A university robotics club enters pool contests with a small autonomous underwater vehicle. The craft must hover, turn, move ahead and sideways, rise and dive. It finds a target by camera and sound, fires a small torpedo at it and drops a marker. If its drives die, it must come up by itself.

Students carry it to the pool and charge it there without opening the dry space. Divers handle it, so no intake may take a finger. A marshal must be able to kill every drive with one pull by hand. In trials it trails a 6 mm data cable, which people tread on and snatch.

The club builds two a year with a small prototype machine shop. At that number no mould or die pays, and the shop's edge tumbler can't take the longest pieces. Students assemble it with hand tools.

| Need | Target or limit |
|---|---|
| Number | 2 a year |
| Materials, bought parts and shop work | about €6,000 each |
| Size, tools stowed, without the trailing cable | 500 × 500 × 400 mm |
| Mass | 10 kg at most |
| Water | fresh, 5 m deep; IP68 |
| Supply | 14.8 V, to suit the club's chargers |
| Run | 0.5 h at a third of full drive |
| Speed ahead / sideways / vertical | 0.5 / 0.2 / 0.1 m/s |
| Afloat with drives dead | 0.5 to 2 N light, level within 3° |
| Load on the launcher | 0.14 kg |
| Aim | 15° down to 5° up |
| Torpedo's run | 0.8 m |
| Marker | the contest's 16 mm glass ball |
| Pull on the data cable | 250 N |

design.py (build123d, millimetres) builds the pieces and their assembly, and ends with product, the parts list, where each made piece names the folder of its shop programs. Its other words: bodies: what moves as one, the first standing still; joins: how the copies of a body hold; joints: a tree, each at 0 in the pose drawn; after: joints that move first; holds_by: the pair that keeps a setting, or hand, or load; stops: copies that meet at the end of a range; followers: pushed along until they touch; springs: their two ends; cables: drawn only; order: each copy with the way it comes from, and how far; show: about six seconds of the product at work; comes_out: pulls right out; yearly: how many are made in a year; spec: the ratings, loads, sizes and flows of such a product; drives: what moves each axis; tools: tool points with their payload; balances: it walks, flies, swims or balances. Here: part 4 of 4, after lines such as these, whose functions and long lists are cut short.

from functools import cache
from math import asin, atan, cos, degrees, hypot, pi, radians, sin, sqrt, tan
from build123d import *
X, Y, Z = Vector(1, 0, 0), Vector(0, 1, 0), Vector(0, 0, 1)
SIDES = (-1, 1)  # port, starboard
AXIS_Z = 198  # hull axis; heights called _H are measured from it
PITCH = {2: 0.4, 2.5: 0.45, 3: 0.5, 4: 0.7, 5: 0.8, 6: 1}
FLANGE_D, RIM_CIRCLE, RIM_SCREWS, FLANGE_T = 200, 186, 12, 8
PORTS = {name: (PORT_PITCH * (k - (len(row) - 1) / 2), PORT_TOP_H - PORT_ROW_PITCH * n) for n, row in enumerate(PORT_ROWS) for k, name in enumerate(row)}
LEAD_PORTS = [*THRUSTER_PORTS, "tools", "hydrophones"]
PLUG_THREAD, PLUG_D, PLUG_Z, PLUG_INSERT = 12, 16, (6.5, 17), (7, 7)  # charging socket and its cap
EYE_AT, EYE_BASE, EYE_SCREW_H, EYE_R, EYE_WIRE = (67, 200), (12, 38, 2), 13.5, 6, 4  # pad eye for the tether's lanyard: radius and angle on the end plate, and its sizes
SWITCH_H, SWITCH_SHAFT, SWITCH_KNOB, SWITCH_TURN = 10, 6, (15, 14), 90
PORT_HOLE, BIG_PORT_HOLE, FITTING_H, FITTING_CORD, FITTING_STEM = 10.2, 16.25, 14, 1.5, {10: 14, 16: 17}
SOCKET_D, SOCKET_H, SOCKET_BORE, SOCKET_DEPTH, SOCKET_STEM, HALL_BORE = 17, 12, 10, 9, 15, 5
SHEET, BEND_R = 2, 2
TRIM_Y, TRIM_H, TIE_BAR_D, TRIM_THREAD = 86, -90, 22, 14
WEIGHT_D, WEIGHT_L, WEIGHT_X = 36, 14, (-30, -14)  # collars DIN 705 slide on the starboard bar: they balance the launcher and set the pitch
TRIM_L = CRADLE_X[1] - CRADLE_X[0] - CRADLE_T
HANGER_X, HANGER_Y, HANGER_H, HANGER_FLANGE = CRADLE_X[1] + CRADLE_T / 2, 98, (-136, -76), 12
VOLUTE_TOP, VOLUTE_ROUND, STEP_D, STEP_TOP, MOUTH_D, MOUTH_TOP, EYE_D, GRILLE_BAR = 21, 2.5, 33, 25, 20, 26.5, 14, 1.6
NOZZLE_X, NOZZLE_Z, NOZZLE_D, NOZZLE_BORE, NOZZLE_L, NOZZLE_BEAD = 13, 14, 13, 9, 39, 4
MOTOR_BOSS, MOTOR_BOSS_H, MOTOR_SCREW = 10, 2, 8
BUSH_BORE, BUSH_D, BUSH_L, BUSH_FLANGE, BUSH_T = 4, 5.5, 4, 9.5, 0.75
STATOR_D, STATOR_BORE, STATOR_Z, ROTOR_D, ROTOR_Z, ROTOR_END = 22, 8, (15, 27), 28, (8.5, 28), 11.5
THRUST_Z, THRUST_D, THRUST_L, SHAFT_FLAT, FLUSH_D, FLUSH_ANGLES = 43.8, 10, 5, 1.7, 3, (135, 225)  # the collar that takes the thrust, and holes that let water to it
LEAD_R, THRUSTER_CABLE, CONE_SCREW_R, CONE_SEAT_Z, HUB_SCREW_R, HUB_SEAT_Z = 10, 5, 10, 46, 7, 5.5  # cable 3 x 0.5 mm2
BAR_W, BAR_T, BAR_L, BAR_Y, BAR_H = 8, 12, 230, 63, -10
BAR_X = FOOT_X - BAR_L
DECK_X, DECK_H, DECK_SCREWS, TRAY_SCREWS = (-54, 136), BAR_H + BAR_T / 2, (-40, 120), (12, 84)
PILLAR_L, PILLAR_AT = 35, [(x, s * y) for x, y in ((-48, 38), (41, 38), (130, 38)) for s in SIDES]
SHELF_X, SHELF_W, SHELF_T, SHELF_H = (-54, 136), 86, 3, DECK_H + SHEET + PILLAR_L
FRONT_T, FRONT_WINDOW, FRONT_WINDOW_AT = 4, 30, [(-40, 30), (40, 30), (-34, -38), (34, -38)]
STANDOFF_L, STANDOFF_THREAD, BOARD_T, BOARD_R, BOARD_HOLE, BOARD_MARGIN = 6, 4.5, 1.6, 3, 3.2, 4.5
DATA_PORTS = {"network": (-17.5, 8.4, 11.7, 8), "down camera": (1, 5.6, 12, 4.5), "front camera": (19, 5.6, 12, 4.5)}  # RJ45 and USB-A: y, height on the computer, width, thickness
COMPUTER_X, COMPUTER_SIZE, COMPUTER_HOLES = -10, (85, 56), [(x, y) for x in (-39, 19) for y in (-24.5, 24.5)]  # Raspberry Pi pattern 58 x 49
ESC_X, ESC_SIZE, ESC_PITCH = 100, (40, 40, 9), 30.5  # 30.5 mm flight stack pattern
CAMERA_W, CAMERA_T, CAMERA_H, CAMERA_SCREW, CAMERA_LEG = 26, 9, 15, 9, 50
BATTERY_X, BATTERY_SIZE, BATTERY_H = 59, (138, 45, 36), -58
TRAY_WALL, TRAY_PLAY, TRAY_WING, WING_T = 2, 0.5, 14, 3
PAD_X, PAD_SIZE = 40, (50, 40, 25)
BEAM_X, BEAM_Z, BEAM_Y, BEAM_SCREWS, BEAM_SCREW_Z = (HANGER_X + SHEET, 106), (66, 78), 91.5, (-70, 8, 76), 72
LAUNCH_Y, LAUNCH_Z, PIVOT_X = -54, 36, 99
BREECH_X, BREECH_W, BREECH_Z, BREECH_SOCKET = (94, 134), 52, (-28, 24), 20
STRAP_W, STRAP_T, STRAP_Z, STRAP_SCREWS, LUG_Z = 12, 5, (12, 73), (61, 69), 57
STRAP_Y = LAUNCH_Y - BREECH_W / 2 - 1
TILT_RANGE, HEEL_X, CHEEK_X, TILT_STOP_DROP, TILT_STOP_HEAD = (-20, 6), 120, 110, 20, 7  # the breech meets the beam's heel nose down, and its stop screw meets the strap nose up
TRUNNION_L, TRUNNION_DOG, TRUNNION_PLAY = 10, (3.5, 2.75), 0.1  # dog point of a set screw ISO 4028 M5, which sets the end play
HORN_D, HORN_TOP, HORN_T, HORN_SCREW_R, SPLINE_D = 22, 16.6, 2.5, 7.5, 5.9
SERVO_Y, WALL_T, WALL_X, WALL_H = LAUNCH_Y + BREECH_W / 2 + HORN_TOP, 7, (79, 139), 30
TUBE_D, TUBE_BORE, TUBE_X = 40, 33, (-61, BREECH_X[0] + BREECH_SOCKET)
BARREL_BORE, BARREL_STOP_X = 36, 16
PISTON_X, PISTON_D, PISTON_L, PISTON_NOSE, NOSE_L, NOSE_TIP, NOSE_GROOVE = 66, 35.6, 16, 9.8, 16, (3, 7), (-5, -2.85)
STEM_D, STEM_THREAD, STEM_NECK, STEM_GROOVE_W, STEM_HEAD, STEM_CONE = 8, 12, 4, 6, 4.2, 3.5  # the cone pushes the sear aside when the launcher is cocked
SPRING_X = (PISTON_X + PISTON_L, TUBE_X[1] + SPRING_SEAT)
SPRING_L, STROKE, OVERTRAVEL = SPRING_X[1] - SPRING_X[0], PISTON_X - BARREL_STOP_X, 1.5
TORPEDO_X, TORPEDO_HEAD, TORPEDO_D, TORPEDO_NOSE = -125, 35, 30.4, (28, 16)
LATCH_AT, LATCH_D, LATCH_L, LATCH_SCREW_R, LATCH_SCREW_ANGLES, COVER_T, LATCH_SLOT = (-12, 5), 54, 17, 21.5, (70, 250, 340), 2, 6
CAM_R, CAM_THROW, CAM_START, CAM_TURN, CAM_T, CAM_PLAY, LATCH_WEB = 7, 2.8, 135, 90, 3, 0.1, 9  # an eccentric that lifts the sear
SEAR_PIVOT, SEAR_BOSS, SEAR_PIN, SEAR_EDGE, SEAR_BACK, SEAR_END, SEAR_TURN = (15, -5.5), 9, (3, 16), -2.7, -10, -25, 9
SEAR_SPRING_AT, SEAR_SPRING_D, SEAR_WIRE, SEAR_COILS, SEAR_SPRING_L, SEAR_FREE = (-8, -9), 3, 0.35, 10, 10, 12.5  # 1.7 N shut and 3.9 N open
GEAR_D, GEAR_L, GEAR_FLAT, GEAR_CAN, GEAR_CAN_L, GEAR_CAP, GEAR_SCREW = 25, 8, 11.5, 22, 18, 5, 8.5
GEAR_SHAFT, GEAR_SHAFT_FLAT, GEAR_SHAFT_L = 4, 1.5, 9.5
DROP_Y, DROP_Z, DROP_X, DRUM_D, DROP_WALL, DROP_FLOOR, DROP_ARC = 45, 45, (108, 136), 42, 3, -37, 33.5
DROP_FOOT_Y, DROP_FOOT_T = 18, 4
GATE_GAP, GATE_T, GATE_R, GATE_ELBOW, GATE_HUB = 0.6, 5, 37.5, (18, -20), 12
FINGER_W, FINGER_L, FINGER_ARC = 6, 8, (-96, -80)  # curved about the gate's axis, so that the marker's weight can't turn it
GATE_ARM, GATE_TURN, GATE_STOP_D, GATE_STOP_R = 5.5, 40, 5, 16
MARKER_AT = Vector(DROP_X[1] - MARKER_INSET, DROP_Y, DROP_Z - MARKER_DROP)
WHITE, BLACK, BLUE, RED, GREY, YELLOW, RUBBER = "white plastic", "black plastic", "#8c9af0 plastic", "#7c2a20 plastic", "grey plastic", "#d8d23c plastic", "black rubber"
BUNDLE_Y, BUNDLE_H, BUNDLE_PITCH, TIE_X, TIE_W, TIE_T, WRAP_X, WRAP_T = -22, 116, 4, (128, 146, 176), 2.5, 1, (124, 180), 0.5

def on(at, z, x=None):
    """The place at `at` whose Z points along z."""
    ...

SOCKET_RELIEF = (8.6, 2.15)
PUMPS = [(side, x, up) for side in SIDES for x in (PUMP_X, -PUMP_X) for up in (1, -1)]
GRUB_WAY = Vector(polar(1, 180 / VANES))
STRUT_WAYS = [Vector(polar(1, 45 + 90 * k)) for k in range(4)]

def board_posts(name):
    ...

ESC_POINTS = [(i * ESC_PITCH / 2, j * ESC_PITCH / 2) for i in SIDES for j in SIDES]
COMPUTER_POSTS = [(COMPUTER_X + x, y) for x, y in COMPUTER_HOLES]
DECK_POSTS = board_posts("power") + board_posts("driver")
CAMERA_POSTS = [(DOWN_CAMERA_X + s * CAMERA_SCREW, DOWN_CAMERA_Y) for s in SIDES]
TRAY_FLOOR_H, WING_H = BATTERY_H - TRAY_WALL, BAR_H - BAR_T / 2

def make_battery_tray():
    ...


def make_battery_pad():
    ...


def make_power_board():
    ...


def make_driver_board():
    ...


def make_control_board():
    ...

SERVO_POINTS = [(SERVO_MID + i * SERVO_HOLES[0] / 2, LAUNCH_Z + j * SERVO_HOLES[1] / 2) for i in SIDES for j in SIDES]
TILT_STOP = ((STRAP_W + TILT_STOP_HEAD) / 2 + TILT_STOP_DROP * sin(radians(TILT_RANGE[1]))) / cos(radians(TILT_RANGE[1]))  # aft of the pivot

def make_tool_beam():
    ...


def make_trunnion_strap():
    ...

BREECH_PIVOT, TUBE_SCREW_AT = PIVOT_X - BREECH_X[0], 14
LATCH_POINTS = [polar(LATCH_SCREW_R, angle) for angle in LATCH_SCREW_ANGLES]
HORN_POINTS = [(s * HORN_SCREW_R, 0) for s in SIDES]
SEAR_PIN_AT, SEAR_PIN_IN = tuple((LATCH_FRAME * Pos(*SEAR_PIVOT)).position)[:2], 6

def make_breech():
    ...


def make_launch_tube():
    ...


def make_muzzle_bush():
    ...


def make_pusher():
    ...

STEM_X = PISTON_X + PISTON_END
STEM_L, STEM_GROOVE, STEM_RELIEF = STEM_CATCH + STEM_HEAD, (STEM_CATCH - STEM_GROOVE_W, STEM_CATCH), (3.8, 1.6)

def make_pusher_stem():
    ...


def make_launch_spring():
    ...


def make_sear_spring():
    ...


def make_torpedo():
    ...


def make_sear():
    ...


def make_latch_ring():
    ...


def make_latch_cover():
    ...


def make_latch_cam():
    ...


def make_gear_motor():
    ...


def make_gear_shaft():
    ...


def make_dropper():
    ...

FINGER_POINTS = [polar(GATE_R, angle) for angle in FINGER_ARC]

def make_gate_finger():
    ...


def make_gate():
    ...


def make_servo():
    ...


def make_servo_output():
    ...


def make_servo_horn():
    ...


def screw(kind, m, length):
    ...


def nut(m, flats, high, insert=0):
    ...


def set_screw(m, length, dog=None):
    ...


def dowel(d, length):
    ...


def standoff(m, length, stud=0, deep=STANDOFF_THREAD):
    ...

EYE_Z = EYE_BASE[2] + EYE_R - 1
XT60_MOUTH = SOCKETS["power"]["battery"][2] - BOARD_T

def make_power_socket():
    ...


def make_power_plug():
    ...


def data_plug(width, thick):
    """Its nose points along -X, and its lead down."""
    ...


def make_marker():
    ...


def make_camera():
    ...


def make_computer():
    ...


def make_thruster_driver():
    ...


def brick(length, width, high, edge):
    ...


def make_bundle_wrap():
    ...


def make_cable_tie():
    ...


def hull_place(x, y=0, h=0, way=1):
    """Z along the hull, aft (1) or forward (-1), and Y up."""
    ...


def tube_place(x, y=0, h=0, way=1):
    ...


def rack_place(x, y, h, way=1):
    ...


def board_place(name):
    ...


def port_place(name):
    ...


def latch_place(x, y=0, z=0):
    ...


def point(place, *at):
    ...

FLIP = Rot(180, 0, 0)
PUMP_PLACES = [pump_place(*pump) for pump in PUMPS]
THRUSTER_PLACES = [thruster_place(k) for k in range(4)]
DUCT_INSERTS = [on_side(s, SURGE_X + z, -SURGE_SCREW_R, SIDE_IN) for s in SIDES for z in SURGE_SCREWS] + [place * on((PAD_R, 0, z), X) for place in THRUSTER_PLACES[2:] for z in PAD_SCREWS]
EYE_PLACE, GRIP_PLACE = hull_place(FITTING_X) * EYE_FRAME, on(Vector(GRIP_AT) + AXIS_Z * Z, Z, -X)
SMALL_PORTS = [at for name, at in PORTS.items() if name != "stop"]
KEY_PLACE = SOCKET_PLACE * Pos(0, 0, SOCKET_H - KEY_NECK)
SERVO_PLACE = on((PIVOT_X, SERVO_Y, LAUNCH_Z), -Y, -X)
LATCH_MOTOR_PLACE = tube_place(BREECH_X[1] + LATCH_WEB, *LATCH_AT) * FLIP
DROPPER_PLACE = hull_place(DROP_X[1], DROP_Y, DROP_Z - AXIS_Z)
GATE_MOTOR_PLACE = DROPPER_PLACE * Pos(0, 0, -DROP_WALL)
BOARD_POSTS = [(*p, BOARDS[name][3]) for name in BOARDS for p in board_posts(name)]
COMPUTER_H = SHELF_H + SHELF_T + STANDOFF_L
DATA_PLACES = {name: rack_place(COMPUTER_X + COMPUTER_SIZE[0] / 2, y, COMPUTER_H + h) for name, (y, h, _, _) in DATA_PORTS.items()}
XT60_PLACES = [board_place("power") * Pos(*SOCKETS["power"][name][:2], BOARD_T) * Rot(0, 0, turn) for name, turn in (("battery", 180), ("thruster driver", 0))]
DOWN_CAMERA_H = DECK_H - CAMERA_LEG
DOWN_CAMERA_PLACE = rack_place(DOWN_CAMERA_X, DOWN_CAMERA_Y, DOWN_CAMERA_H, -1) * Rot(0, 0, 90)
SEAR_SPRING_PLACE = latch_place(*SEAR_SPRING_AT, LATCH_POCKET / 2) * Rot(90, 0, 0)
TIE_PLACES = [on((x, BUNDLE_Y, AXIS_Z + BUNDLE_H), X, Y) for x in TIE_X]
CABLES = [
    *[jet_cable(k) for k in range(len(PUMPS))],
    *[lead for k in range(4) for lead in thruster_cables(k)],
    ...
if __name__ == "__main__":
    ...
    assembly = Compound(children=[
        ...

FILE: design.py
        *[rack_place(*p) * standoff(3, STANDOFF_L, 6) for p in BOARD_POSTS],  # Board standoff
        *[rack_place(*p, DECK_H if p in DECK_POSTS else SHELF_H, -1) * nut(3, 5.5, 2.4) for p in DECK_POSTS + board_posts("control")],  # Standoff nut
        board_place("power") * make_power_board(),  # Power board-1
        board_place("driver") * make_driver_board(),  # Driver board-1
        board_place("control") * make_control_board(),  # Control board-1
        *[place * make_power_socket() for place in XT60_PLACES],  # Power socket
        *[place * Pos(0, 0, XT60_MOUTH) * make_power_plug() for place in XT60_PLACES],  # Power plug
        *[rack_place(x, y, h + STANDOFF_L + BOARD_T) * screw("ISO7380", 3, 5) for x, y, h in BOARD_POSTS],  # Board screw
        *[rack_place(*p, SHELF_H + SHELF_T) * standoff(2.5, STANDOFF_L, 6) for p in COMPUTER_POSTS],  # Computer standoff
        *[rack_place(*p, SHELF_H, -1) * nut(2.5, 5, 2) for p in COMPUTER_POSTS],  # Computer nut
        rack_place(COMPUTER_X, 0, COMPUTER_H) * make_computer(),  # Computer-1
        *[rack_place(*p, COMPUTER_H + BOARD_T) * screw("ISO7380", 2.5, 5) for p in COMPUTER_POSTS],  # Computer screw
        DATA_PLACES["network"] * data_plug(*DATA_PORTS["network"][2:]),  # Network plug-1
        *[DATA_PLACES[name] * data_plug(*DATA_PORTS[name][2:]) for name in ("front camera", "down camera")],  # USB plug
        rack_place(ESC_X, 0, DECK_H, -1) * make_thruster_driver(),  # Thruster driver-1
        *[rack_place(ESC_X + x, y, DECK_H + SHEET) * screw("ISO7380", 3, 8) for x, y in ESC_POINTS],  # Driver screw
        *[place * make_camera() for place in (hull_place(BAR_X - FRONT_T, way=-1), DOWN_CAMERA_PLACE)],  # Camera
        *[rack_place(*p, DOWN_CAMERA_H) * standoff(2.5, CAMERA_LEG, 6, 8) for p in CAMERA_POSTS],  # Camera standoff
        *[place * Pos(0, s * CAMERA_SCREW) * screw("ISO7380", 2.5, 8) for place in (hull_place(BAR_X), DOWN_CAMERA_PLACE * FLIP * Pos(0, 0, CAMERA_LEG + SHEET)) for s in SIDES],  # Camera screw
        hull_place(BAR_X - FRONT_T, 0, 45, -1) * brick(22, 18, 6, 1),  # Inertial unit-1
        rack_place(0, 0, 0) * make_battery_tray(),  # Battery tray-1
        *[rack_place(x, s * BAR_Y, WING_H - WING_T, -1) * screw("ISO7380", 3, 10) for x in TRAY_SCREWS for s in SIDES],  # Tray screw
        rack_place(BATTERY_X, 0, BATTERY_H) * brick(*BATTERY_SIZE, 3),  # Battery-1
        rack_place(PAD_X, 0, DECK_H, -1) * make_battery_pad(),  # Battery pad-1
        rack_place(BATTERY_X + 55, 0, TRAY_FLOOR_H, -1) * brick(20, 10, 13, 1),  # Leak probe-1

        Pos(0, 0, 0) * make_tool_beam(),  # Tool beam-1
        *[on((HANGER_X, y, BEAM_SCREW_Z), -X) * screw("TAPPING", 2.9, 13) for y in BEAM_SCREWS],  # Beam screw
        SERVO_PLACE * make_servo(),  # Tilt servo-1
        SERVO_PLACE * make_servo_output(),  # Servo output-1
        SERVO_PLACE * make_servo_horn(),  # Servo horn-1
        *[on((x, SERVO_Y, z), Y) * screw("TAPPING", 2.9, 9.5) for x, z in SERVO_POINTS],  # Servo screw
        *[SERVO_PLACE * Pos(0, y, HORN_TOP - HORN_T) * FLIP * screw("ISO7380", 2.5, 8) for y, _ in HORN_POINTS],  # Horn screw
        on((PIVOT_X, STRAP_Y, LAUNCH_Z), -Y, X) * make_trunnion_strap(),  # Trunnion strap-1
        *[on((PIVOT_X, -BEAM_Y, z), -Y) * screw("ISO7380", 3, 10) for z in STRAP_SCREWS],  # Strap screw
        on((PIVOT_X, LAUNCH_Y - BREECH_W / 2 - TRUNNION_PLAY + TRUNNION_DOG[1] - TRUNNION_L, LAUNCH_Z), -Y) * set_screw(5, TRUNNION_L, TRUNNION_DOG),  # Trunnion screw-1
        tube_place(BREECH_X[0]) * make_breech(),  # Breech-1
        on((PIVOT_X + TILT_STOP, LAUNCH_Y - BREECH_W / 2, LAUNCH_Z - TILT_STOP_DROP), -Y) * screw("ISO4762", 4, 10),  # Tilt stop-1
        tube_place(TUBE_X[0]) * make_launch_tube(),  # Launch tube-1
        on((BREECH_X[0] + TUBE_SCREW_AT, LAUNCH_Y, LAUNCH_Z - BARREL_BORE / 2 - 14), -Z) * screw("ISO4762", 4, 14),  # Tube screw-1
        on((BREECH_X[0] + TUBE_SCREW_AT, LAUNCH_Y, LAUNCH_Z + BREECH_Z[0]), -Z) * nut(4, 7, 2),  # Tube nut-1
        tube_place(TUBE_X[0]) * make_muzzle_bush(),  # Muzzle bush-1
        tube_place(PISTON_X) * make_pusher(),  # Pusher-1
        tube_place(STEM_X) * make_pusher_stem(),  # Pusher stem-1
        tube_place(SPRING_X[0]) * make_launch_spring(),  # Launch spring-1
        tube_place(TORPEDO_X) * make_torpedo(),  # Torpedo-1
        tube_place(BREECH_X[1]) * make_latch_ring(),  # Latch ring-1
        tube_place(BREECH_X[1] + CAM_PLAY, *LATCH_AT) * make_latch_cam(),  # Latch cam-1
        latch_place(0, 0, CAM_PLAY) * make_sear(),  # Sear-1
        latch_place(*SEAR_PIVOT, -SEAR_PIN_IN) * dowel(*SEAR_PIN),  # Sear pin-1
        SEAR_SPRING_PLACE * make_sear_spring(),  # Sear spring-1
        tube_place(BREECH_X[1] + LATCH_L) * make_latch_cover(),  # Latch cover-1
        *[tube_place(BREECH_X[1] + LATCH_L + COVER_T, *p) * screw("ISO7380", 3, 25) for p in LATCH_POINTS],  # Latch screw
        *[place * make_gear_motor() for place in (LATCH_MOTOR_PLACE, GATE_MOTOR_PLACE)],  # Gear motor
        *[place * make_gear_shaft() for place in (LATCH_MOTOR_PLACE, GATE_MOTOR_PLACE)],  # Gear shaft
        DROPPER_PLACE * make_dropper(),  # Dropper-1
        *[on((sum(BEAM_X) / 2, DROP_Y + s * DROP_FOOT_Y, BEAM_Z[0] - DROP_FOOT_T), -Z) * screw("TAPPING", 2.9, 13) for s in SIDES],  # Dropper screw
        *[DROPPER_PLACE * Pos(s * GEAR_SCREW, 0, 0) * screw("ISO10642", 2.5, 8) for s in SIDES],  # Gate motor screw
        DROPPER_PLACE * Pos(0, 0, GATE_GAP) * make_gate(),  # Gate-1
        DROPPER_PLACE * Pos(0, 0, GATE_GAP - FINGER_L) * make_gate_finger(),  # Gate finger-1
        *[DROPPER_PLACE * Pos(*p, GATE_GAP + GATE_T) * screw("ISO7380", 2.5, 10) for p in FINGER_POINTS],  # Finger screw
        DROPPER_PLACE * on((0, GEAR_SHAFT_FLAT + 4, GATE_GAP + GATE_T / 2), Y) * set_screw(2.5, 4),  # Gate screw-1
        Pos(MARKER_AT) * make_marker(),  # Marker-1
        on((WRAP_X[0], BUNDLE_Y, AXIS_Z + BUNDLE_H), X, Y) * make_bundle_wrap(),  # Bundle wrap-1
        *[place * make_cable_tie() for place in TIE_PLACES],  # Cable tie
    ])


def copies(name, count, k=0):
    """The k-th set of `count` copies."""
    return [f"{name}-{k * count + n + 1}" for n in range(count)]


def one(name, k=0):
    return f"{name}-{k + 1}"


def put(names, way=None, travel=0):
    names = [names] if isinstance(names, str) else names
    return {"put": names, "from": tuple(way), "travel": travel} if way else {"put": names}


def group(name, *steps):
    return {"group": name, "steps": list(steps)}


def way_of(place, axis=Z):
    return point(place, *axis) - place.position


def made(folder, material, finish, **more):
    return {"folder": folder, "material": material, "finish": finish, **more}


def bought(name, material, finish, grams, *threads, **more):
    return {"bought": name, "material": material, "finish": finish, "grams": grams, **({"threads": list(threads)} if threads else {}), **more}


def thread(d, start, end, male=False, pitch=None):
    return {"male": male, "d": d, "pitch": pitch or PITCH[d], "from": start, "to": end}


def stainless(size):
    return {"bought": size, "material": "stainless steel 316", "finish": "stainless steel"}


def rubber(size):
    return {"bought": size, "material": "rubber NBR", "finish": "black rubber"}


def pump_steps(k):
    out = way_of(PUMP_PLACES[k])
    return group(f"pump {k + 1}", put(one("Seal plate", k)), put(one("Shaft seal", k), out, 6), put([one("Pump motor", k), one("Pump shaft", k)], -out, 16), put(copies("Motor screw", 2, k), out, 14),
                 put(one("Impeller", k), out, 8), put(one("Impeller screw", k), way_of(PUMP_PLACES[k], GRUB_WAY), 14),
                 put(one("Pump O-ring", k), -out, 50), put(one("Pump can", k), -out, 50), put(copies("Can screw", 3, k), -out, 12), {"put": [one("Potting", k)], "in_place": "poured"}, put(one("Volute", k), out, 14))


def propeller_of(k):
    return one(("Right propeller", "Left propeller")[k % 2], k // 2)


def thruster_steps(k):
    place, shroud, cone = THRUSTER_PLACES[k], *(one(name, k % 2) for name in (("Surge duct", "Tail cone"), ("Sway duct", "Sway nose"))[k // 2])
    aft = way_of(place)
    return [group(f"duct {k + 1}", put(shroud), put(copies("Duct insert", 2, k), way_of(DUCT_INSERTS[2 * k]), 6)),
            group(f"thruster {k + 1}", put(one("Thruster base", k)), put(one("Thruster spindle", k), -aft, 16), put(one("Stator", k), -aft, 26), {"put": [one("Thruster potting", k)], "in_place": "poured"},
                  put(one("Thruster bush", 2 * k), -aft, 6), put(one("Thruster bush", 2 * k + 1), aft, 6),
                  put(one("Rotor", k), -aft, 40), put(one("Thrust collar", k), aft, 8), put(one("Collar screw", k), way_of(place, X), 6), put(propeller_of(k), -aft, 20), put(copies("Hub screw", 2, k), -aft, 12), put(cone, aft, 10),
                  put(copies("Cone screw", 2, k), aft, 30), put(f"@duct {k + 1}", -aft, 45), *[put(one("Strut screw", 4 * k + n), way_of(place, way), 12) for n, way in enumerate(STRUT_WAYS)])]


def side_steps(k):
    out, pumps = SIDES[k] * Y, range(4 * k, 4 * k + 4)
    mast = [] if k else [put("Mast-1", -out, 12), put(copies("Mast screw", 2), out, 12)]
    return [*[pump_steps(n) for n in pumps], *thruster_steps(k), *thruster_steps(k + 2),
            group(f"side {k + 1}", put(("Port plate-1", "Starboard plate-1")[k]), *[step for n in pumps for step in (put(f"@pump {n + 1}", out, 56), put(copies("Pump screw", 3, n), -out, 50))], *mast,
                  put(one("Sway bracket", k), out, 10), put(copies("Bracket screw", 2, k), out, 12), put(copies("Bracket nut", 2, k), -out, 8),
                  put(f"@thruster {k + 3}", out, 110), put(copies("Duct screw", 2, k + 2), -Z, 8), put(f"@thruster {k + 1}", -out, 40), put(copies("Duct screw", 2, k), out, 8),
                  put([*copies("Fairing post", 2, k), one("Fairing yoke", k)], out, 80), put(copies("Post screw", 4, k), -out, 12),
                  put(one("Float", k), out, 30), put(copies("Float washer", 2, k), out, 5), put(copies("Float screw", 2, k), out, 38), put(copies("Float nut", 2, k), -out, 10), put(one("Inner float", k), -out, 30)),
            put(f"@side {k + 1}", out, 60), put(copies("Side screw", 4, k), out, 14), put(one("Fairing", k), out, 80), put(copies("Fairing screw", 4, k), out, 10)]


HULL_STEPS = [
    group("stern collar", put("Stern collar-1"), put("Collar O-ring-1", -X, 20)), group("bow collar", put("Bow collar-1"), put("Collar O-ring-2", X, 20)),
    group("hull", put("Hull tube-1"), put("@stern collar", X, 24), put("@bow collar", -X, 24), {"put": copies("Hull sealant", 2), "in_place": "poured"}, {"put": copies("Liner", 2), "in_place": "wound"}),
    put("Bow cradle-1"), put(copies("Tie bar", 2), X, 10), put(copies("Trim screw", 2), -X, 22),
    put(copies("Trim weight", len(WEIGHT_X)), X, TRIM_L), put(copies("Weight screw", len(WEIGHT_X)), -Z, 10), put("Stern cradle-1", X, 10), put("Hanger-1", X, 10), put(copies("Trim screw", 2, 1) + copies("Hanger screw", 2), X, 22),
    put(copies("Hydrophone", 2), X, 15), put(copies("Hydrophone screw", 2), -X, 10),
    put("@hull", Z, 110), put(copies("Hull clamp", 2), Z, 100), put(copies("Clamp screw", 4), Z, 22),
    put("Hull O-ring-2", -X, 6), put("Window-1", -X, 10), put("Window ring-1", -X, 5), put(copies("Window screw", RIM_SCREWS), -X, 22)]
RACK_STEPS = [
    group("front", put("Rack front-1"), put(["Camera-1", "Inertial unit-1"], -X, 10), put(copies("Camera screw", 2), X, 10)),
    group("shelf", put("Shelf-1"), put(copies("Board standoff", 4, 2) + copies("Computer standoff", 4), Z, 8), put(copies("Standoff nut", 4, 2) + copies("Computer nut", 4), -Z, 6),
          put(["Control board-1", "Computer-1"], Z, 10), put(copies("Board screw", 4, 2) + copies("Computer screw", 4), Z, 20)),
    group("power", put("Power board-1"), put(copies("Power socket", 2), Z, 5)),
    group("down camera", put("Camera-2"), put(copies("Camera standoff", 2), Z, 8)),
    group("deck", put("Deck-1"), put(["Thruster driver-1", "Battery pad-1"], -Z, 10), put("@down camera", -Z, 10), put(copies("Driver screw", 4) + copies("Camera screw", 2, 1), Z, 10),
          put(copies("Board standoff", 8) + copies("Pillar", len(PILLAR_AT)), Z, 8), put(copies("Pillar screw", len(PILLAR_AT)) + copies("Standoff nut", 8), -Z, 12),
          put("@power", Z, 40), put("Driver board-1", Z, 40), put(copies("Board screw", 8), Z, 8)),
    group("tray", put("Battery tray-1"), put("Leak probe-1", -Z, 5), put("Battery-1", Z, 50)),
    group("rack", put("Rack foot-1"), put(copies("Rack rail", 2), -X, 10), put(copies("Rail screw", 2), X, 14), put("@deck", Z, 40), put(copies("Deck screw", 4), Z, 10),
          put("@tray", -Z, 30), put(copies("Tray screw", 4), -Z, 12), put("@front", -X, 10), put(copies("Front screw", 2), -X, 14)),
    group("socket", put("Stop socket-1"), put("Hall switch-1", -X, 18), put("Socket seal-1", -X, 18)),
    group("stern", put("End plate-1"), put(copies("Fitting O-ring", len(SMALL_PORTS)) + copies("Large O-ring", 2), X, 5),
          put([*copies("Lead penetrator", len(LEAD_PORTS)), *copies("Large penetrator", 2), "Charge socket-1", "Penetrator-1", "Depth sensor-1", "Vent plug-1"], X, 20),
          put(["Main switch-1", "Switch knob-1"], X, 20), put("@socket", X, 20), put(copies("Fitting nut", len(PORTS)) + copies("Large nut", 2), -X, 16),
          put("Tether eye-1", X, 10), put(copies("Eye screw", 2), X, 10), put("@rack", -X, 12), put(copies("Foot screw", 4), -X, 12),
          # the end plate's leads are plugged into the power and driver boards now, before the shelf goes on
          put("@shelf", Z, 20), put(copies("Pillar screw", len(PILLAR_AT), 1), Z, 12),
          {"put": ["Network plug-1", *copies("USB plug", 2)], "path": [(12, 0, 0), (0, 0, 30)]}, put(copies("Power plug", 2), Z, 20)),
    put("Hull O-ring-1", X, 6), put("@stern", X, 265), put(copies("Rim screw", RIM_SCREWS), X, 16)]
PUSHER = ["Pusher-1", "Pusher stem-1", "Grip ring-2"]
TOOL_STEPS = [
    group("pusher", put("Pusher-1"), put("Pusher stem-1", X, 14), put("Grip ring-2", -X, 8)),
    group("tube screw", put("Tube screw-1"), put("Tube nut-1", Z, 16)),
    group("latch", put("Latch ring-1"), put("Sear pin-1", -X, 12), put(["Gear motor-1", "Gear shaft-1"], X, 20), put("Latch cam-1", -X, 8), put("Sear-1", -X, 12), put("Sear spring-1", -X, 6)),
    group("launcher", put("Breech-1"), put("Tilt stop-1", -Y, 12), put("Servo horn-1", Y, 6), put(copies("Horn screw", 2), Y, 10), put("Launch spring-1", -X, 26), put("@pusher", -X, 62), put("Launch tube-1", -X, 60),
          put("@tube screw", -Z, 14), put("Muzzle bush-1", -X, 14), put("@latch", X, 12) | {"aside": dict.fromkeys(PUSHER, (-STROKE, 0, 0))}, put("Latch cover-1", X, 24), put(copies("Latch screw", 3), X, 27)),
    group("gate", put("Gate-1"), put("Gate finger-1", -X, 8), put(copies("Finger screw", 2), X, 12)),
    group("dropper", put("Dropper-1"), put(["Gear motor-2", "Gear shaft-2"], -X, 50), put(copies("Gate motor screw", 2), X, 10), put("Marker-1", -Z, 20), put("@gate", X, 16), put("Gate screw-1", Z, 8)),
    group("tools", put("Tool beam-1"), put(["Tilt servo-1", "Servo output-1"], Y, 16), put(copies("Servo screw", 4), Y, 12), {"put": ["@launcher"], "path": [(0, -4, 0), (0, 0, -60)]},
          put("Trunnion strap-1", -Z, 70), put(copies("Strap screw", 2), -Y, 12), put("Trunnion screw-1", -Y, 12), put("@dropper", -Z, 20), put(copies("Dropper screw", 2), -Z, 15)),
    put("@tools", -Z, 30), put(copies("Beam screw", 3), -X, 15)]
LAST_STEPS = [
    {"put": ["Tool splice-1", "Hydrophone splice-1"], "in_place": "poured"}, put(["Thruster plug-1", "Tool plug-1", "Hydrophone plug-1"], X, 22), put(copies("Thruster plug", 4)[1:], -Z, 10), put(["Charge cap-1", "Tether grip-1"], X, 22),
    *[put(copies("Pump connector", 4, k), Z, 50) for k in range(2)],
    {"put": ["Bundle wrap-1"], "in_place": "wound"}, {"put": copies("Cable tie", len(TIE_X)), "in_place": "tied"},
    put("Torpedo-1", -X, 140), group("key", put("Stop key-1"), put("Key magnet-1", -X, 4), put("Grip ring-1", -X, 8)), put("@key", X, 12)]

ALLOY, SHEET_ALLOY, ACETAL = "aluminium 6061-T6", "aluminium 5052-H32", "acetal (POM)"
PUMP_UNIT, SERVO_UNIT = "small brushed DC pump motor 385 with a 316 stainless shaft, 12 V, 9500 rpm", "waterproof hobby servo standard 60 g, metal gears, 5 V, 1.5 N m"
THRUSTER_UNIT = "frameless brushless outrunner motor 28, epoxy-coated to run flooded, 400 KV, 14.8 V, 70 W"
GEAR_UNIT = "sealed gear motor 25 mm, 12 V, 30 rpm, 0.2 N m, D shaft 4"
SWITCH_UNIT = "underwater rotary bulkhead switch with detents, 5 A, M10 x 1"
FITTING_THREAD, LARGE_THREAD = (thread(m, (0, 0, 0), (0, 0, -FITTING_STEM[m]), True, pitch) for m, pitch in ((10, 1), (16, 1.5)))
SOCKET_THREAD, SLEEVE_THREAD = (thread(PLUG_THREAD, (0, 0, FITTING_H), (0, 0, PLUG_Z[0]), male, 1) for male in (True, False))
CONNECTORS = {"Thruster": "3 pins, 10 A", "Tool": "8 pins, 3 A", "Hydrophone": "4 pins, 3 A"}
PUMP_JOINTS = [f"{'upper' if up > 0 else 'lower'} {'aft' if x > 0 else 'fore'} {'port' if side < 0 else 'starboard'} jet" for side, x, up in PUMPS]
THRUSTER_JOINTS = ["port surge", "starboard surge", "port sway", "starboard sway"]
TUBE_AXIS = (PIVOT_X, LAUNCH_Y, LAUNCH_Z)


def running(turns, surge=(0, 0), sway=0, jets=0):
    """Each pair has a right and a left propeller.
    A sway thruster draws through its screened bell mouth and blows outward through its honeycomb, so one of the two works at a time and no jet meets the hull."""
    senses = (-surge[0], surge[1], max(sway, 0), min(sway, 0))
    moves = {name: sense for name, sense in zip(THRUSTER_JOINTS, senses) if sense} | {name: 1 for name, (_, _, up) in zip(PUMP_JOINTS, PUMPS) if up == jets}
    return {name: 360 * turns * sense for name, sense in moves.items()}


product = {
    "name": "Small hovering underwater vehicle",
    "yearly": 2,
    "balances": True,  # it swims, level and about 100 g light; it has no feet: ashore its tie bars need a notched stand, which is no part of it and is still to be worked out; loose blocks can slip
    "pieces": {
        "Hull tube": made("hull_tube", "acrylic", "clear"),
        "Stern collar": made("stern_collar", ALLOY, "aluminium"),
        "Bow collar": made("bow_collar", ALLOY, "aluminium"),
        "End plate": made("end_plate", ALLOY, "aluminium"),
        "Window": made("window", "acrylic", "clear"),
        "Window ring": made("window_ring", "stainless steel 316", "stainless steel"),
        "Stop socket": made("stop_socket", ALLOY, "aluminium", threads=[thread(10, (0, 0, -SOCKET_RELIEF[1]), (0, 0, -SOCKET_STEM), True, 1)]),
        "Stop key": made("stop_key", "PVC", YELLOW),

        "Bow cradle": made("bow_cradle", ALLOY, "aluminium"),
        "Stern cradle": made("stern_cradle", ALLOY, "aluminium"),
        "Hull clamp": made("hull_clamp", ALLOY, "aluminium"),
        "Liner": made("liner", "rubber EPDM", "black rubber"),  # 40 Shore A
        "Tie bar": made("tie_bar", ACETAL, WHITE),
        "Hanger": made("hanger", SHEET_ALLOY, "aluminium"),
        "Port plate": made("port_plate", SHEET_ALLOY, "aluminium"),
        "Starboard plate": made("starboard_plate", SHEET_ALLOY, "aluminium"),
        "Mast": made("mast", ALLOY, "aluminium"),
        "Float": made("float", "foam", "#9aa6f5 plastic"),  # rigid closed-cell polyurethane, 100 kg/m3
        "Inner float": made("inner_float", "foam", "grey plastic"),
        "Fairing post": made("fairing_post", ALLOY, "aluminium"),
        "Fairing yoke": made("fairing_yoke", ALLOY, "aluminium"),
        "Fairing": made("fairing", SHEET_ALLOY, "aluminium"),
        "Pump can": made("pump_can", "PVC", WHITE),
        "Seal plate": made("seal_plate", ACETAL, WHITE),
        "Impeller": made("impeller", ACETAL, WHITE),
        "Volute": made("volute", "PA12", WHITE),
        "Surge duct": made("surge_duct", "PA12", BLUE),
        "Sway duct": made("sway_duct", "PA12", BLUE),
        "Thruster base": made("thruster_base", "PA12", WHITE),
        "Thruster spindle": made("thruster_spindle", ALLOY, "aluminium"),
        "Right propeller": made("right_propeller", "PA12", BLACK),
        "Left propeller": made("left_propeller", "PA12", BLACK),
        "Tail cone": made("tail_cone", "PA12", WHITE),
        "Sway nose": made("sway_nose", "PA12", WHITE),
        "Sway bracket": made("sway_bracket", SHEET_ALLOY, "aluminium"),
        "Rack foot": made("rack_foot", ALLOY, "aluminium"),
        "Rack rail": made("rack_rail", ALLOY, "aluminium"),
        "Rack front": made("rack_front", "acrylic", "clear"),
        "Deck": made("deck", SHEET_ALLOY, "aluminium"),
        "Shelf": made("shelf", "acrylic", "clear"),
        "Battery tray": made("battery_tray", "PA12", BLACK),
        "Battery pad": made("battery_pad", "foam", "dark grey plastic"),  # soft polyurethane sponge, 10 kPa at 30%: 20 N on the pack
        "Power board": made("power_board", "FR4", "green"),
        "Driver board": made("driver_board", "FR4", "green"),
        "Control board": made("control_board", "FR4", "green"),
        "Tool beam": made("tool_beam", "PA12", BLACK),
        "Trunnion strap": made("trunnion_strap", ALLOY, "aluminium"),
        "Breech": made("breech", ACETAL, BLACK),
        "Launch tube": made("launch_tube", ALLOY, "aluminium"),
        "Muzzle bush": made("muzzle_bush", "PVC", WHITE),
        "Pusher": made("pusher", ACETAL, BLACK),
        "Pusher stem": made("pusher_stem", "stainless steel 316", "stainless steel", threads=[thread(5, (0, 0, -STEM_RELIEF[1]), (0, 0, -STEM_THREAD), True)]),
        "Launch spring": made("launch_spring", "stainless steel 304", "stainless steel"),
        "Torpedo": made("torpedo", "PA12", "#8a8c98 plastic"),
        "Latch ring": made("latch_ring", "PA12", "#b9c83c plastic"),
        "Latch cam": made("latch_cam", "stainless steel 316", "stainless steel"),
        "Sear": made("sear", "phosphor bronze", "bronze"),
        "Sear spring": made("sear_spring", "stainless steel 304", "stainless steel"),
        "Latch cover": made("latch_cover", ACETAL, BLACK),
        "Dropper": made("dropper", "PA12", BLACK),
        "Gate": made("gate", ALLOY, "aluminium"),
        "Gate finger": made("gate_finger", ALLOY, "aluminium"),

        "Penetrator": bought("potted cable penetrator M10 x 1", ALLOY, "aluminium", 6, FITTING_THREAD),
        "Lead penetrator": bought("potted cable penetrator M10 x 1, for cables of 4 to 5", ALLOY, "aluminium", 6, FITTING_THREAD),
        "Large penetrator": bought("potted cable penetrator M16 x 1.5", ALLOY, "aluminium", 14, LARGE_THREAD),
        "Depth sensor": bought("depth and temperature sensor, 2 bar, I2C, 3.3 V, M10 x 1", ALLOY, "black anodised aluminium", 7, FITTING_THREAD),
        "Vent plug": bought("pressure relief valve, opens outward at 0.7 bar, with a vacuum test port, M10 x 1", ALLOY, "black anodised aluminium", 8, FITTING_THREAD),
        "Charge socket": bought("underwater bulkhead socket M10 x 1, 2 pins, 10 A, with leads", ALLOY, "aluminium", 7, FITTING_THREAD, SOCKET_THREAD),
        **{f"{name} plug": bought(f"underwater in-line plug and socket, push-fit, keyed, {pins}, each moulded on a lead", "polyurethane", GREY if name == "Thruster" else BLACK, 8) for name, pins in CONNECTORS.items()},
        **{f"{name} splice": bought("underwater cable splice kit: shell 13 x 36 and polyurethane resin", "polyurethane", BLACK, 4.5) for name in ("Tool", "Hydrophone")},
        "Tether eye": bought("pad eye 38 x 12, wire 4, two holes, stainless, working load 1 kN", "stainless steel 316", "stainless steel", 9),
        "Tether grip": bought("strain-relief cable grip with an eye, for cable of 5 to 7, working load 400 N", "pa66", YELLOW, 3.5),
        "Hull sealant": bought("elastic marine polyurethane adhesive for acrylic glazing, 35 Shore A, with its primer", "polyurethane", WHITE, 7),
        "Thruster potting": bought("marine epoxy potting resin", "epoxy", WHITE, 1.5),
        "Charge cap": bought("sealing cap for an underwater bulkhead socket", ACETAL, BLACK, 1.5, SLEEVE_THREAD),
        "Main switch": bought(SWITCH_UNIT, ALLOY, "aluminium", 7, FITTING_THREAD),
        "Switch knob": bought(SWITCH_UNIT, ALLOY, "aluminium", 6),
        "Pump connector": bought("underwater in-line connector pair, keyed, 2 pins, 5 A", "polyurethane", WHITE, 3),
        "Power socket": bought("XT60 connector, board half, 60 A", "pa66", "yellow plastic", 3.5),
        "Power plug": bought("XT60 connector, lead half, 60 A", "pa66", "yellow plastic", 3.5),
        "Network plug": bought("RJ45 plug, angled down, moulded on its lead", "PVC", "blue plastic", 4),
        "USB plug": bought("USB-A plug, angled down, moulded on its lead", "PVC", BLACK, 4),
        "Hall switch": bought("Hall switch in a potted tube 4.8 x 15, 5 V", "epoxy", BLACK, 1),
        "Key magnet": {"bought": "MAGNET 5x2"},
        "Hydrophone": bought("hydrophone with preamplifier, 5 V, flange 30", "polyurethane", "#d9d2d4 plastic", 18, thread(4, (0, 0, 0), (0, 0, 8))),
        "Pump motor": bought(PUMP_UNIT, "steel", "zinc steel", 75.2, *[thread(2.5, (s * MOTOR_SCREW, 0, 0), (s * MOTOR_SCREW, 0, -3)) for s in SIDES]),
        "Pump shaft": bought(PUMP_UNIT, "stainless steel 316", "stainless steel", 0.48),
        "Motor screw": bought("self-sealing countersunk screw M2.5 x 10, with an O-ring under its head", "stainless steel 316", "stainless steel", 0.45, thread(2.5, (0, 0, -2), (0, 0, -10), True)),
        "Potting": bought("marine epoxy potting resin", "epoxy", WHITE, 0.13),
        "Shaft seal": bought("miniature lip seal 2.3 x 7 x 3", "rubber NBR", "black rubber", 0.2),
        "Stator": bought(THRUSTER_UNIT, "electrical steel and copper", "copper", 28),
        "Rotor": bought(THRUSTER_UNIT, "stainless steel 316", "dark grey paint", 36, *[thread(2.5, (s * HUB_SCREW_R, 0, ROTOR_Z[0]), (s * HUB_SCREW_R, 0, ROTOR_END)) for s in SIDES]),
        "Thruster bush": bought("flanged plain bush 4 x 5.5 x 4, flange 9.5, plastic, in a grade for use under water that doesn't swell", "filled PPS with solid lubricant", "dark grey plastic", 0.12),
        "Thrust collar": bought("shaft collar 4 x 10 x 5, stainless", "stainless steel 316", "stainless steel", 2.4, thread(3, (THRUST_D / 2, 0, THRUST_L / 2), (BUSH_BORE / 2, 0, THRUST_L / 2))),
        "Trunnion screw": bought("set screw with dog point ISO 4028 M5 x 10, with a locking patch", "stainless steel 316", "stainless steel", 1.1, thread(5, (0, 0, 0), (0, 0, TRUNNION_DOG[1] - TRUNNION_L), True)),
        "Tilt servo": bought(SERVO_UNIT, "pa6, glass-filled", BLACK, 58),
        "Servo output": bought(SERVO_UNIT, "stainless steel 303", "steel", 1.5),
        "Servo horn": bought("round servo horn 22, 25 teeth", ALLOY, "aluminium", 3),
        "Gear motor": bought(GEAR_UNIT, "pbt", WHITE, 38, *[thread(2.5, (s * GEAR_SCREW, 0, 0), (s * GEAR_SCREW, 0, -6)) for s in SIDES]),
        "Gear shaft": bought(GEAR_UNIT, "stainless steel 303", "steel", 1),
        "Marker": bought("precision glass ball 16", "glass", "#d8b8b0 plastic", 5.4),
        "Computer": bought("single-board computer 85 x 56, 5 V 7 W, with cooler", "FR4", "green plastic", 50),
        "Thruster driver": bought("four-channel reversible brushless driver, 4 x 20 A, 4S, on a heat sink", ALLOY, "black anodised aluminium", 28, *[thread(3, (*p, 0), (*p, 7)) for p in ESC_POINTS]),
        "Camera": bought("USB camera module 26 x 26, 120 degree lens, 5 V 0.7 W", "ABS", BLACK, 12, *[thread(2.5, (0, s * CAMERA_SCREW, 0), (0, s * CAMERA_SCREW, 7)) for s in SIDES]),
        "Inertial unit": bought("nine-axis inertial unit, I2C, 3.3 V, self-adhesive", "ABS", "blue plastic", 4),
        "Leak probe": bought("two-wire leak probe, self-adhesive", "ABS", "blue plastic", 2),
        "Battery": bought("lithium polymer battery pack 14.8 V 5 Ah 25C with 60 A protection and balancing board and thermistor, XT60", "lithium polymer", "#3050a0 plastic", 480),
        "Pillar": bought("hexagon standoff M3 x 35, female-female, aluminium", ALLOY, "aluminium", 1.8, thread(3, (0, 0, 0), (0, 0, PILLAR_L))),
        **{name: bought(f"male-female hexagon standoff M{m} x 6 + 6, {flats} across flats, brass", "brass", "brass", grams, thread(m, (0, 0, -1.5 * PITCH[m]), (0, 0, -6), True), thread(m, (0, 0, STANDOFF_L), (0, 0, STANDOFF_L - STANDOFF_THREAD)))
           for name, m, flats, grams in (("Board standoff", 3, 5.5, 1.41), ("Computer standoff", 2.5, 5, 1.15))},
        "Camera standoff": bought("male-female hexagon standoff M2.5 x 50 + 6, 5 across flats, brass", "brass", "brass", 9, thread(2.5, (0, 0, -1.5 * PITCH[2.5]), (0, 0, -6), True), thread(2.5, (0, 0, CAMERA_LEG), (0, 0, CAMERA_LEG - 8))),
        "Bundle wrap": bought("self-fusing silicone tape, white", "silicone", WHITE, 1.5, flexible=True),
        "Cable tie": bought("cable tie 2.5, natural nylon, cut flush", "pa66", WHITE, 0.2, flexible=True),
        "Trim weight": bought("shaft collar DIN 705 A 22, 36 x 14, stainless", "stainless steel 316", "stainless steel", 69, thread(6, (0, -WEIGHT_D / 2, WEIGHT_L / 2), (0, -TIE_BAR_D / 2, WEIGHT_L / 2))),
        "Float washer": bought("large washer ISO7093 M4, 12 x 1, stainless", "stainless steel 316", "stainless steel", 0.8),
        "Duct insert": {"bought": "INSERT M3x4"},
        "Tilt stop": stainless("ISO4762 M4x10") | {"finish": "blackened steel"},
        **{name: rubber(f"ORING {size}") for name, size in {"Hull O-ring": "158x3.53", "Collar O-ring": "158x2.5", "Socket seal": "13x1.5", "Fitting O-ring": "11x1.5", "Large O-ring": "17x1.5", "Pump O-ring": "28x1.5", "Grip ring": "7.5x1.5"}.items()},
        **{name: stainless(size) for name, size in {  # the screws of rotors, impellers and launcher carry a locking patch
            "Rim screw": "ISO7380 M4x14", "Window screw": "ISO7380 M4x20", "Eye screw": "ISO7380 M4x8", "Fitting nut": "ISO4035 M10x1", "Large nut": "ISO4035 M16x1.5", "Clamp screw": "ISO4762 M4x20", "Trim screw": "ISO4762 M5x20", "Weight screw": "ISO4026 M6x8",
            "Hanger screw": "ISO7380 M4x10", "Hydrophone screw": "ISO7380 M4x8", "Side screw": "ISO7380 M4x12", "Mast screw": "ISO7380 M3x10", "Float screw": "ISO7380 M4x35", "Float nut": "ISO10511 M4",
            "Post screw": "ISO7380 M3x10", "Fairing screw": "ISO4762 M3x8", "Impeller screw": "ISO4026 M2x4", "Pump screw": "TAPPING 2.2x16", "Duct screw": "ISO7380 M3x6", "Strut screw": "TAPPING 2.2x9.5",
            "Can screw": "ISO4762 M2x10", "Collar screw": "ISO4026 M3x3", "Hub screw": "ISO4762 M2.5x6", "Cone screw": "TAPPING 2.2x9.5", "Bracket screw": "ISO7380 M3x10", "Bracket nut": "ISO10511 M3", "Foot screw": "ISO4762 M3x10",
            "Rail screw": "ISO10642 M4x12", "Front screw": "ISO7380 M4x12", "Deck screw": "ISO7380 M3x8", "Pillar screw": "ISO7380 M3x10", "Standoff nut": "ISO4032 M3", "Computer nut": "ISO4032 M2.5",
            "Board screw": "ISO7380 M3x5", "Computer screw": "ISO7380 M2.5x5", "Sear pin": "ISO2338 3x16", "Finger screw": "ISO7380 M2.5x10",
            "Driver screw": "ISO7380 M3x8", "Camera screw": "ISO7380 M2.5x8", "Tray screw": "ISO7380 M3x10", "Beam screw": "TAPPING 2.9x13", "Servo screw": "TAPPING 2.9x9.5", "Horn screw": "ISO7380 M2.5x8",
            "Strap screw": "ISO7380 M3x10", "Tube screw": "ISO4762 M4x14", "Tube nut": "ISO4035 M4", "Gate screw": "ISO4026 M2.5x4", "Latch screw": "ISO7380 M3x25", "Dropper screw": "TAPPING 2.9x13", "Gate motor screw": "ISO10642 M2.5x8"}.items()},
    },
    "bodies": {
        "frame": ["Stern cradle-1"],
        **{f"impeller {k + 1}": [one("Impeller", k), one("Impeller screw", k), one("Pump shaft", k)] for k in range(len(PUMPS))},
        **{f"propeller {k + 1}": [one("Rotor", k), propeller_of(k), one("Thrust collar", k), one("Collar screw", k), *copies("Hub screw", 2, k)] for k in range(4)},
        "launcher": ["Breech-1", "Launch tube-1", "Tube screw-1", "Tube nut-1", "Muzzle bush-1", "Servo output-1", "Servo horn-1", *copies("Horn screw", 2), "Launch spring-1", "Tilt stop-1",
                     "Latch ring-1", "Latch cover-1", *copies("Latch screw", 3), "Gear motor-1", "Sear pin-1", "Sear spring-1"],
        "cam": ["Latch cam-1", "Gear shaft-1"],
        "sear": ["Sear-1"],
        "pusher": PUSHER,
        "torpedo": ["Torpedo-1"],
        "gate": ["Gate-1", "Gate finger-1", *copies("Finger screw", 2), "Gate screw-1", "Gear shaft-2"],
        "marker": ["Marker-1"],
        "key": ["Stop key-1", "Key magnet-1", "Grip ring-1"],
        "knob": ["Switch knob-1"],
    },
    "joins": [
        *[[one("Hull sealant", k), name, "glue"] for k, collar_name in enumerate(("Stern collar-1", "Bow collar-1")) for name in (collar_name, "Hull tube-1")],
        *[[name, "Hull tube-1", "glue"] for name in copies("Liner", 2)], *[[one("Hull clamp", k), one("Liner", k), "clamp"] for k in range(2)],
        ["Inner float-1", "Port plate-1", "glue"], ["Inner float-2", "Starboard plate-1", "glue"], *[[name, "Bundle wrap-1", "tie"] for name in copies("Cable tie", len(TIE_X))],
        ["Hall switch-1", "Stop socket-1", "glue"], ["Key magnet-1", "Stop key-1", "glue"],
        *[[one("Shaft seal", k), one("Seal plate", k), "press"] for k in range(len(PUMPS))], *[[one("Potting", k), one("Pump can", k), "glue"] for k in range(len(PUMPS))],
        *[[one(a, k), one(b, k), how] for k in range(4) for a, b, how in (("Thruster spindle", "Thruster base", "press"), ("Stator", "Thruster spindle", "glue"), ("Thruster potting", "Thruster base", "glue"))],
        *[[one("Thruster bush", k), one("Thruster spindle", k // 2), "press"] for k in range(8)],  # sold oversize, and shut in by rotor and collar
        *[[one("Duct insert", k), one(("Surge duct", "Sway duct")[k // 4], k // 2 % 2), "press"] for k in range(8)],  # knurled, and melted in with a hot tip
        ["Inertial unit-1", "Rack front-1", "glue"], ["Leak probe-1", "Battery tray-1", "glue"], ["Battery pad-1", "Deck-1", "glue"],  # adhesive tape
        ["Muzzle bush-1", "Launch tube-1", "glue"], ["Sear pin-1", "Latch ring-1", "press"],
        *[[one("Power socket", k), "Power board-1", "solder"] for k in range(2)],
        *[[one("Power plug", k), one("Power socket", k), "press"] for k in range(2)], *[[name, "Computer-1", "press"] for name in ("Network plug-1", *copies("USB plug", 2))],  # pushed in by hand, and gripped by their contacts
        ["Servo horn-1", "Servo output-1", "press"],  # pushed on the spline by hand, and kept there by the trunnion screw
    ],
    "joints": [
        *[{"name": name, "type": "hinge", "on": "frame", "moves": f"{rotor} {k + 1}", "at": tuple(place.position), "axis": tuple(way_of(place))}
          for rotor, names, places in (("propeller", THRUSTER_JOINTS, THRUSTER_PLACES), ("impeller", PUMP_JOINTS, PUMP_PLACES)) for k, (name, place) in enumerate(zip(names, places))],
        {"name": "tilt", "type": "hinge", "on": "frame", "moves": "launcher", "at": TUBE_AXIS, "axis": (0, 1, 0), "range": list(TILT_RANGE)},
        {"name": "latch", "type": "hinge", "on": "launcher", "moves": "cam", "at": tuple(LATCH_MOTOR_PLACE.position), "axis": (1, 0, 0), "range": [0, CAM_TURN]},
        {"name": "sear", "type": "hinge", "on": "launcher", "moves": "sear", "at": tuple(latch_place(*SEAR_PIVOT).position), "axis": (1, 0, 0), "range": [0, SEAR_TURN]},
        {"name": "fire", "type": "slide", "on": "launcher", "moves": "pusher", "at": TUBE_AXIS, "axis": (-1, 0, 0), "range": [0, STROKE], "after": {"latch": CAM_TURN}, "holds_by": ["Sear-1", "Pusher stem-1"]},
        {"name": "run", "type": "slide", "on": "pusher", "moves": "torpedo", "at": TUBE_AXIS, "axis": (-1, 0, 0), "range": [0, 140], "comes_out": True, "holds_by": ["Grip ring-2", "Torpedo-1"]},
        {"name": "gate", "type": "hinge", "on": "frame", "moves": "gate", "at": tuple(DROPPER_PLACE.position), "axis": (1, 0, 0), "range": [0, GATE_TURN]},
        {"name": "drop", "type": "slide", "on": "frame", "moves": "marker", "at": tuple(MARKER_AT), "axis": (0, 0, -1), "range": [0, 20], "comes_out": True},
        {"name": "stop key", "type": "slide", "on": "frame", "moves": "key", "at": tuple(KEY_PLACE.position), "axis": (1, 0, 0), "range": [0, 12], "comes_out": True, "holds_by": ["Grip ring-1", "Stop socket-1"]},
        {"name": "main switch", "type": "hinge", "on": "frame", "moves": "knob", "at": tuple(port_place("main switch").position), "axis": (1, 0, 0), "range": [0, SWITCH_TURN], "holds_by": ["Switch knob-1", "Main switch-1"]},
    ],
    "followers": [{"joint": "sear", "between": ["Sear-1", "Latch cam-1"], "toward": -1}, {"joint": "drop", "between": ["Marker-1", "Gate finger-1"], "toward": 1}],
    "stops": [{"joint": "fire", "at": STROKE, "between": ["Pusher-1", "Launch tube-1"]},
              {"joint": "tilt", "at": TILT_RANGE[0], "between": ["Breech-1", "Tool beam-1"]}, {"joint": "tilt", "at": TILT_RANGE[1], "between": ["Tilt stop-1", "Trunnion strap-1"]},
              *[{"joint": "latch", "at": at, "between": ["Latch cam-1", "Latch ring-1"]} for at in (0, CAM_TURN)], *[{"joint": "gate", "at": at, "between": ["Gate-1", "Dropper-1"]} for at in (0, GATE_TURN)]],
    "springs": [{"copy": "Launch spring-1", "from": ["launcher", (SPRING_X[1], LAUNCH_Y, LAUNCH_Z)], "to": ["pusher", (SPRING_X[0], LAUNCH_Y, LAUNCH_Z)]},
                {"copy": "Sear spring-1", "from": ["launcher", tuple(point(SEAR_SPRING_PLACE, 0, 0, SEAR_SPRING_L))], "to": ["sear", tuple(SEAR_SPRING_PLACE.position)]}],
    "drives": [
        *[{"joint": name, "by": [one("Stator", k), one("Rotor", k)], "rated": 0.1, "peak": 0.18, "speed": 27000} for k, name in enumerate(THRUSTER_JOINTS)],
        *[{"joint": name, "by": [one("Pump motor", k), one("Pump shaft", k)], "rated": 0.008, "peak": 0.05, "speed": 48000} for k, name in enumerate(PUMP_JOINTS)],
        {"joint": "tilt", "by": ["Tilt servo-1", "Servo output-1"], "rated": 0.5, "peak": 1.5, "speed": 300},
        *[{"joint": name, "by": [one("Gear motor", k), one("Gear shaft", k)], "rated": 0.2, "peak": 0.3, "speed": 180} for k, name in enumerate(("latch", "gate"))],
    ],
    "tools": [{"on": "Launch tube-1", "at": (TUBE_X[0], LAUNCH_Y, LAUNCH_Z), "payload_kg": 0.14}],
    # Rails
    #   Pack, 14.8 V 5 Ah, cut off at 60 A or when flat: twin 12 AWG to an XT60 on the power board. All drives at their peak together draw 51 A.
    #   Thruster rail, 19 A running and 32 A at peak: a 30 A blade fuse, a 35 A relay, and an XT60 to the thruster driver.
    #   Jet and tool rail, 8 A running and 18 A while four jets start: a 20 A blade fuse, a second 35 A relay, and twin 16 AWG between two XT30s to the driver board.
    #   Logic rail, 5 V 2 A: a 2 A resettable fuse of its own and the main switch. Computer and cameras 1.7 A, control board, hydrophones and Hall switch 0.15 A. Sensors: 3.3 V from the control board.
    #   Servo rail, 5 V 2 A, from the jet and tool rail: through the control board to the tilt servo.
    #   Charging, 16.8 V 2.5 A, with the hull shut: the capped socket, a 3 A resettable fuse, and a diode that keeps its pins dead.
    # Drives
    #   Thrusters 1 to 4, 4.7 A each and 8 A at peak: 3 x 0.5 mm2, spliced and potted in the base, to an in-line plug each, whose tail is potted in a penetrator and goes on to the 4 x 20 A thruster driver; its pulses come from the control board.
    #   Jet pumps 1 to 8, pulsed to 12 V, 0.8 A, 4.3 A stalled: 2 x 0.25 mm2 to an in-line connector each, whose tails are potted four to a large penetrator; VH plugs, 1.5 A resettable fuses and 5.7 A low-side switches on the driver board.
    #   The seven tool wires meet one lead in a potted splice, and both hydrophone cables another; each lead has an in-line plug, and a tail potted in a penetrator.
    #   Latch and gate motors, 0.3 A: tool plug, XH plugs, a bridge each on the driver board, limited to 0.43 A at their stops. Tilt servo: tool plug, PH plug on the control board.
    # Switches and sensors
    #   Main switch: it feeds the logic rail and both relay coils, so off, nothing draws on the pack.
    #   Stop key: its magnet holds the Hall switch on, and that both relays; pulled out, it cuts every drive. The controller can only read it. The launcher is cocked with the key out.
    #   Depth sensor and inertial unit: I2C. Leak probe, hydrophones and pack voltage: inputs of the control board, which talks to the computer by a serial lead.
    #   Cameras: USB. The tether is a network cable for trials; it goes on to the pool's edge
    #   Like plugs on a board have like pin-outs: computer supply, main switch and charging take XH plugs of 2, 3 and 4 ways, and serial lead and hydrophones ZH plugs of 3 and 4.
    #   Each lead on a board ends in that socket's keyed plug; the smaller plugs are left out and their leads drawn to the socket's mouth
    "cables": CABLES,
    # Each pump and thruster is built with its own lead and plug, and is plugged in last. With the fourteen in-line connectors parted, the rack draws out astern with the end plate.
    # The sockets of the end plate's leads and both XT60s then stand open beside the shelf, both fuses pull out downward through the deck, and the pack drops out in its tray. The window stays on.
    "order": HULL_STEPS + RACK_STEPS + TOOL_STEPS + side_steps(0) + side_steps(1) + LAST_STEPS,
    "show": [
        {"move": running(3, jets=-1), "seconds": 0.7, "steady": True},
        {"move": running(3, surge=(1, 1)), "seconds": 0.8, "steady": True},
        {"move": running(5, surge=(1, 0)) | running(1, surge=(0, 1)), "seconds": 0.6, "steady": True},
        {"move": running(3, sway=1) | {"tilt": -18}, "seconds": 0.7},
        {"move": running(3, sway=-1) | {"tilt": 4}, "seconds": 0.7},
        {"move": {"latch": CAM_TURN}, "seconds": 0.4},
        {"move": {"fire": STROKE}, "seconds": 0.2},
        {"move": {"run": 140}, "seconds": 0.6},
        {"move": {"gate": GATE_TURN, "latch": 0}, "seconds": 0.8},
        {"move": running(3, jets=1) | {"tilt": 0}, "seconds": 0.8, "steady": True},
        {"move": {"stop key": 12, "main switch": SWITCH_TURN}, "seconds": 0.3},
    ],
    "spec": {"grams": 7500, "volts": 14.8, "ip": 68, "run_hours": 0.5,
             "loads": [{"on": "Tether eye-1", "newtons": 250, "way": (1, 0, 0), "at": tuple(point(EYE_PLACE, 0, 0, EYE_Z + EYE_R))}],  # a snatch of three times the weight
             "flows": [{"of": "water", "bar": 0.15, "in": tuple(point(PUMP_PLACES[0], EYE_D / 4, EYE_D / 4, STEP_TOP)), "out": tuple(point(PUMP_PLACES[0], NOZZLE_X, NOZZLE_L - 2, NOZZLE_Z)), "bore": 3}]},
}
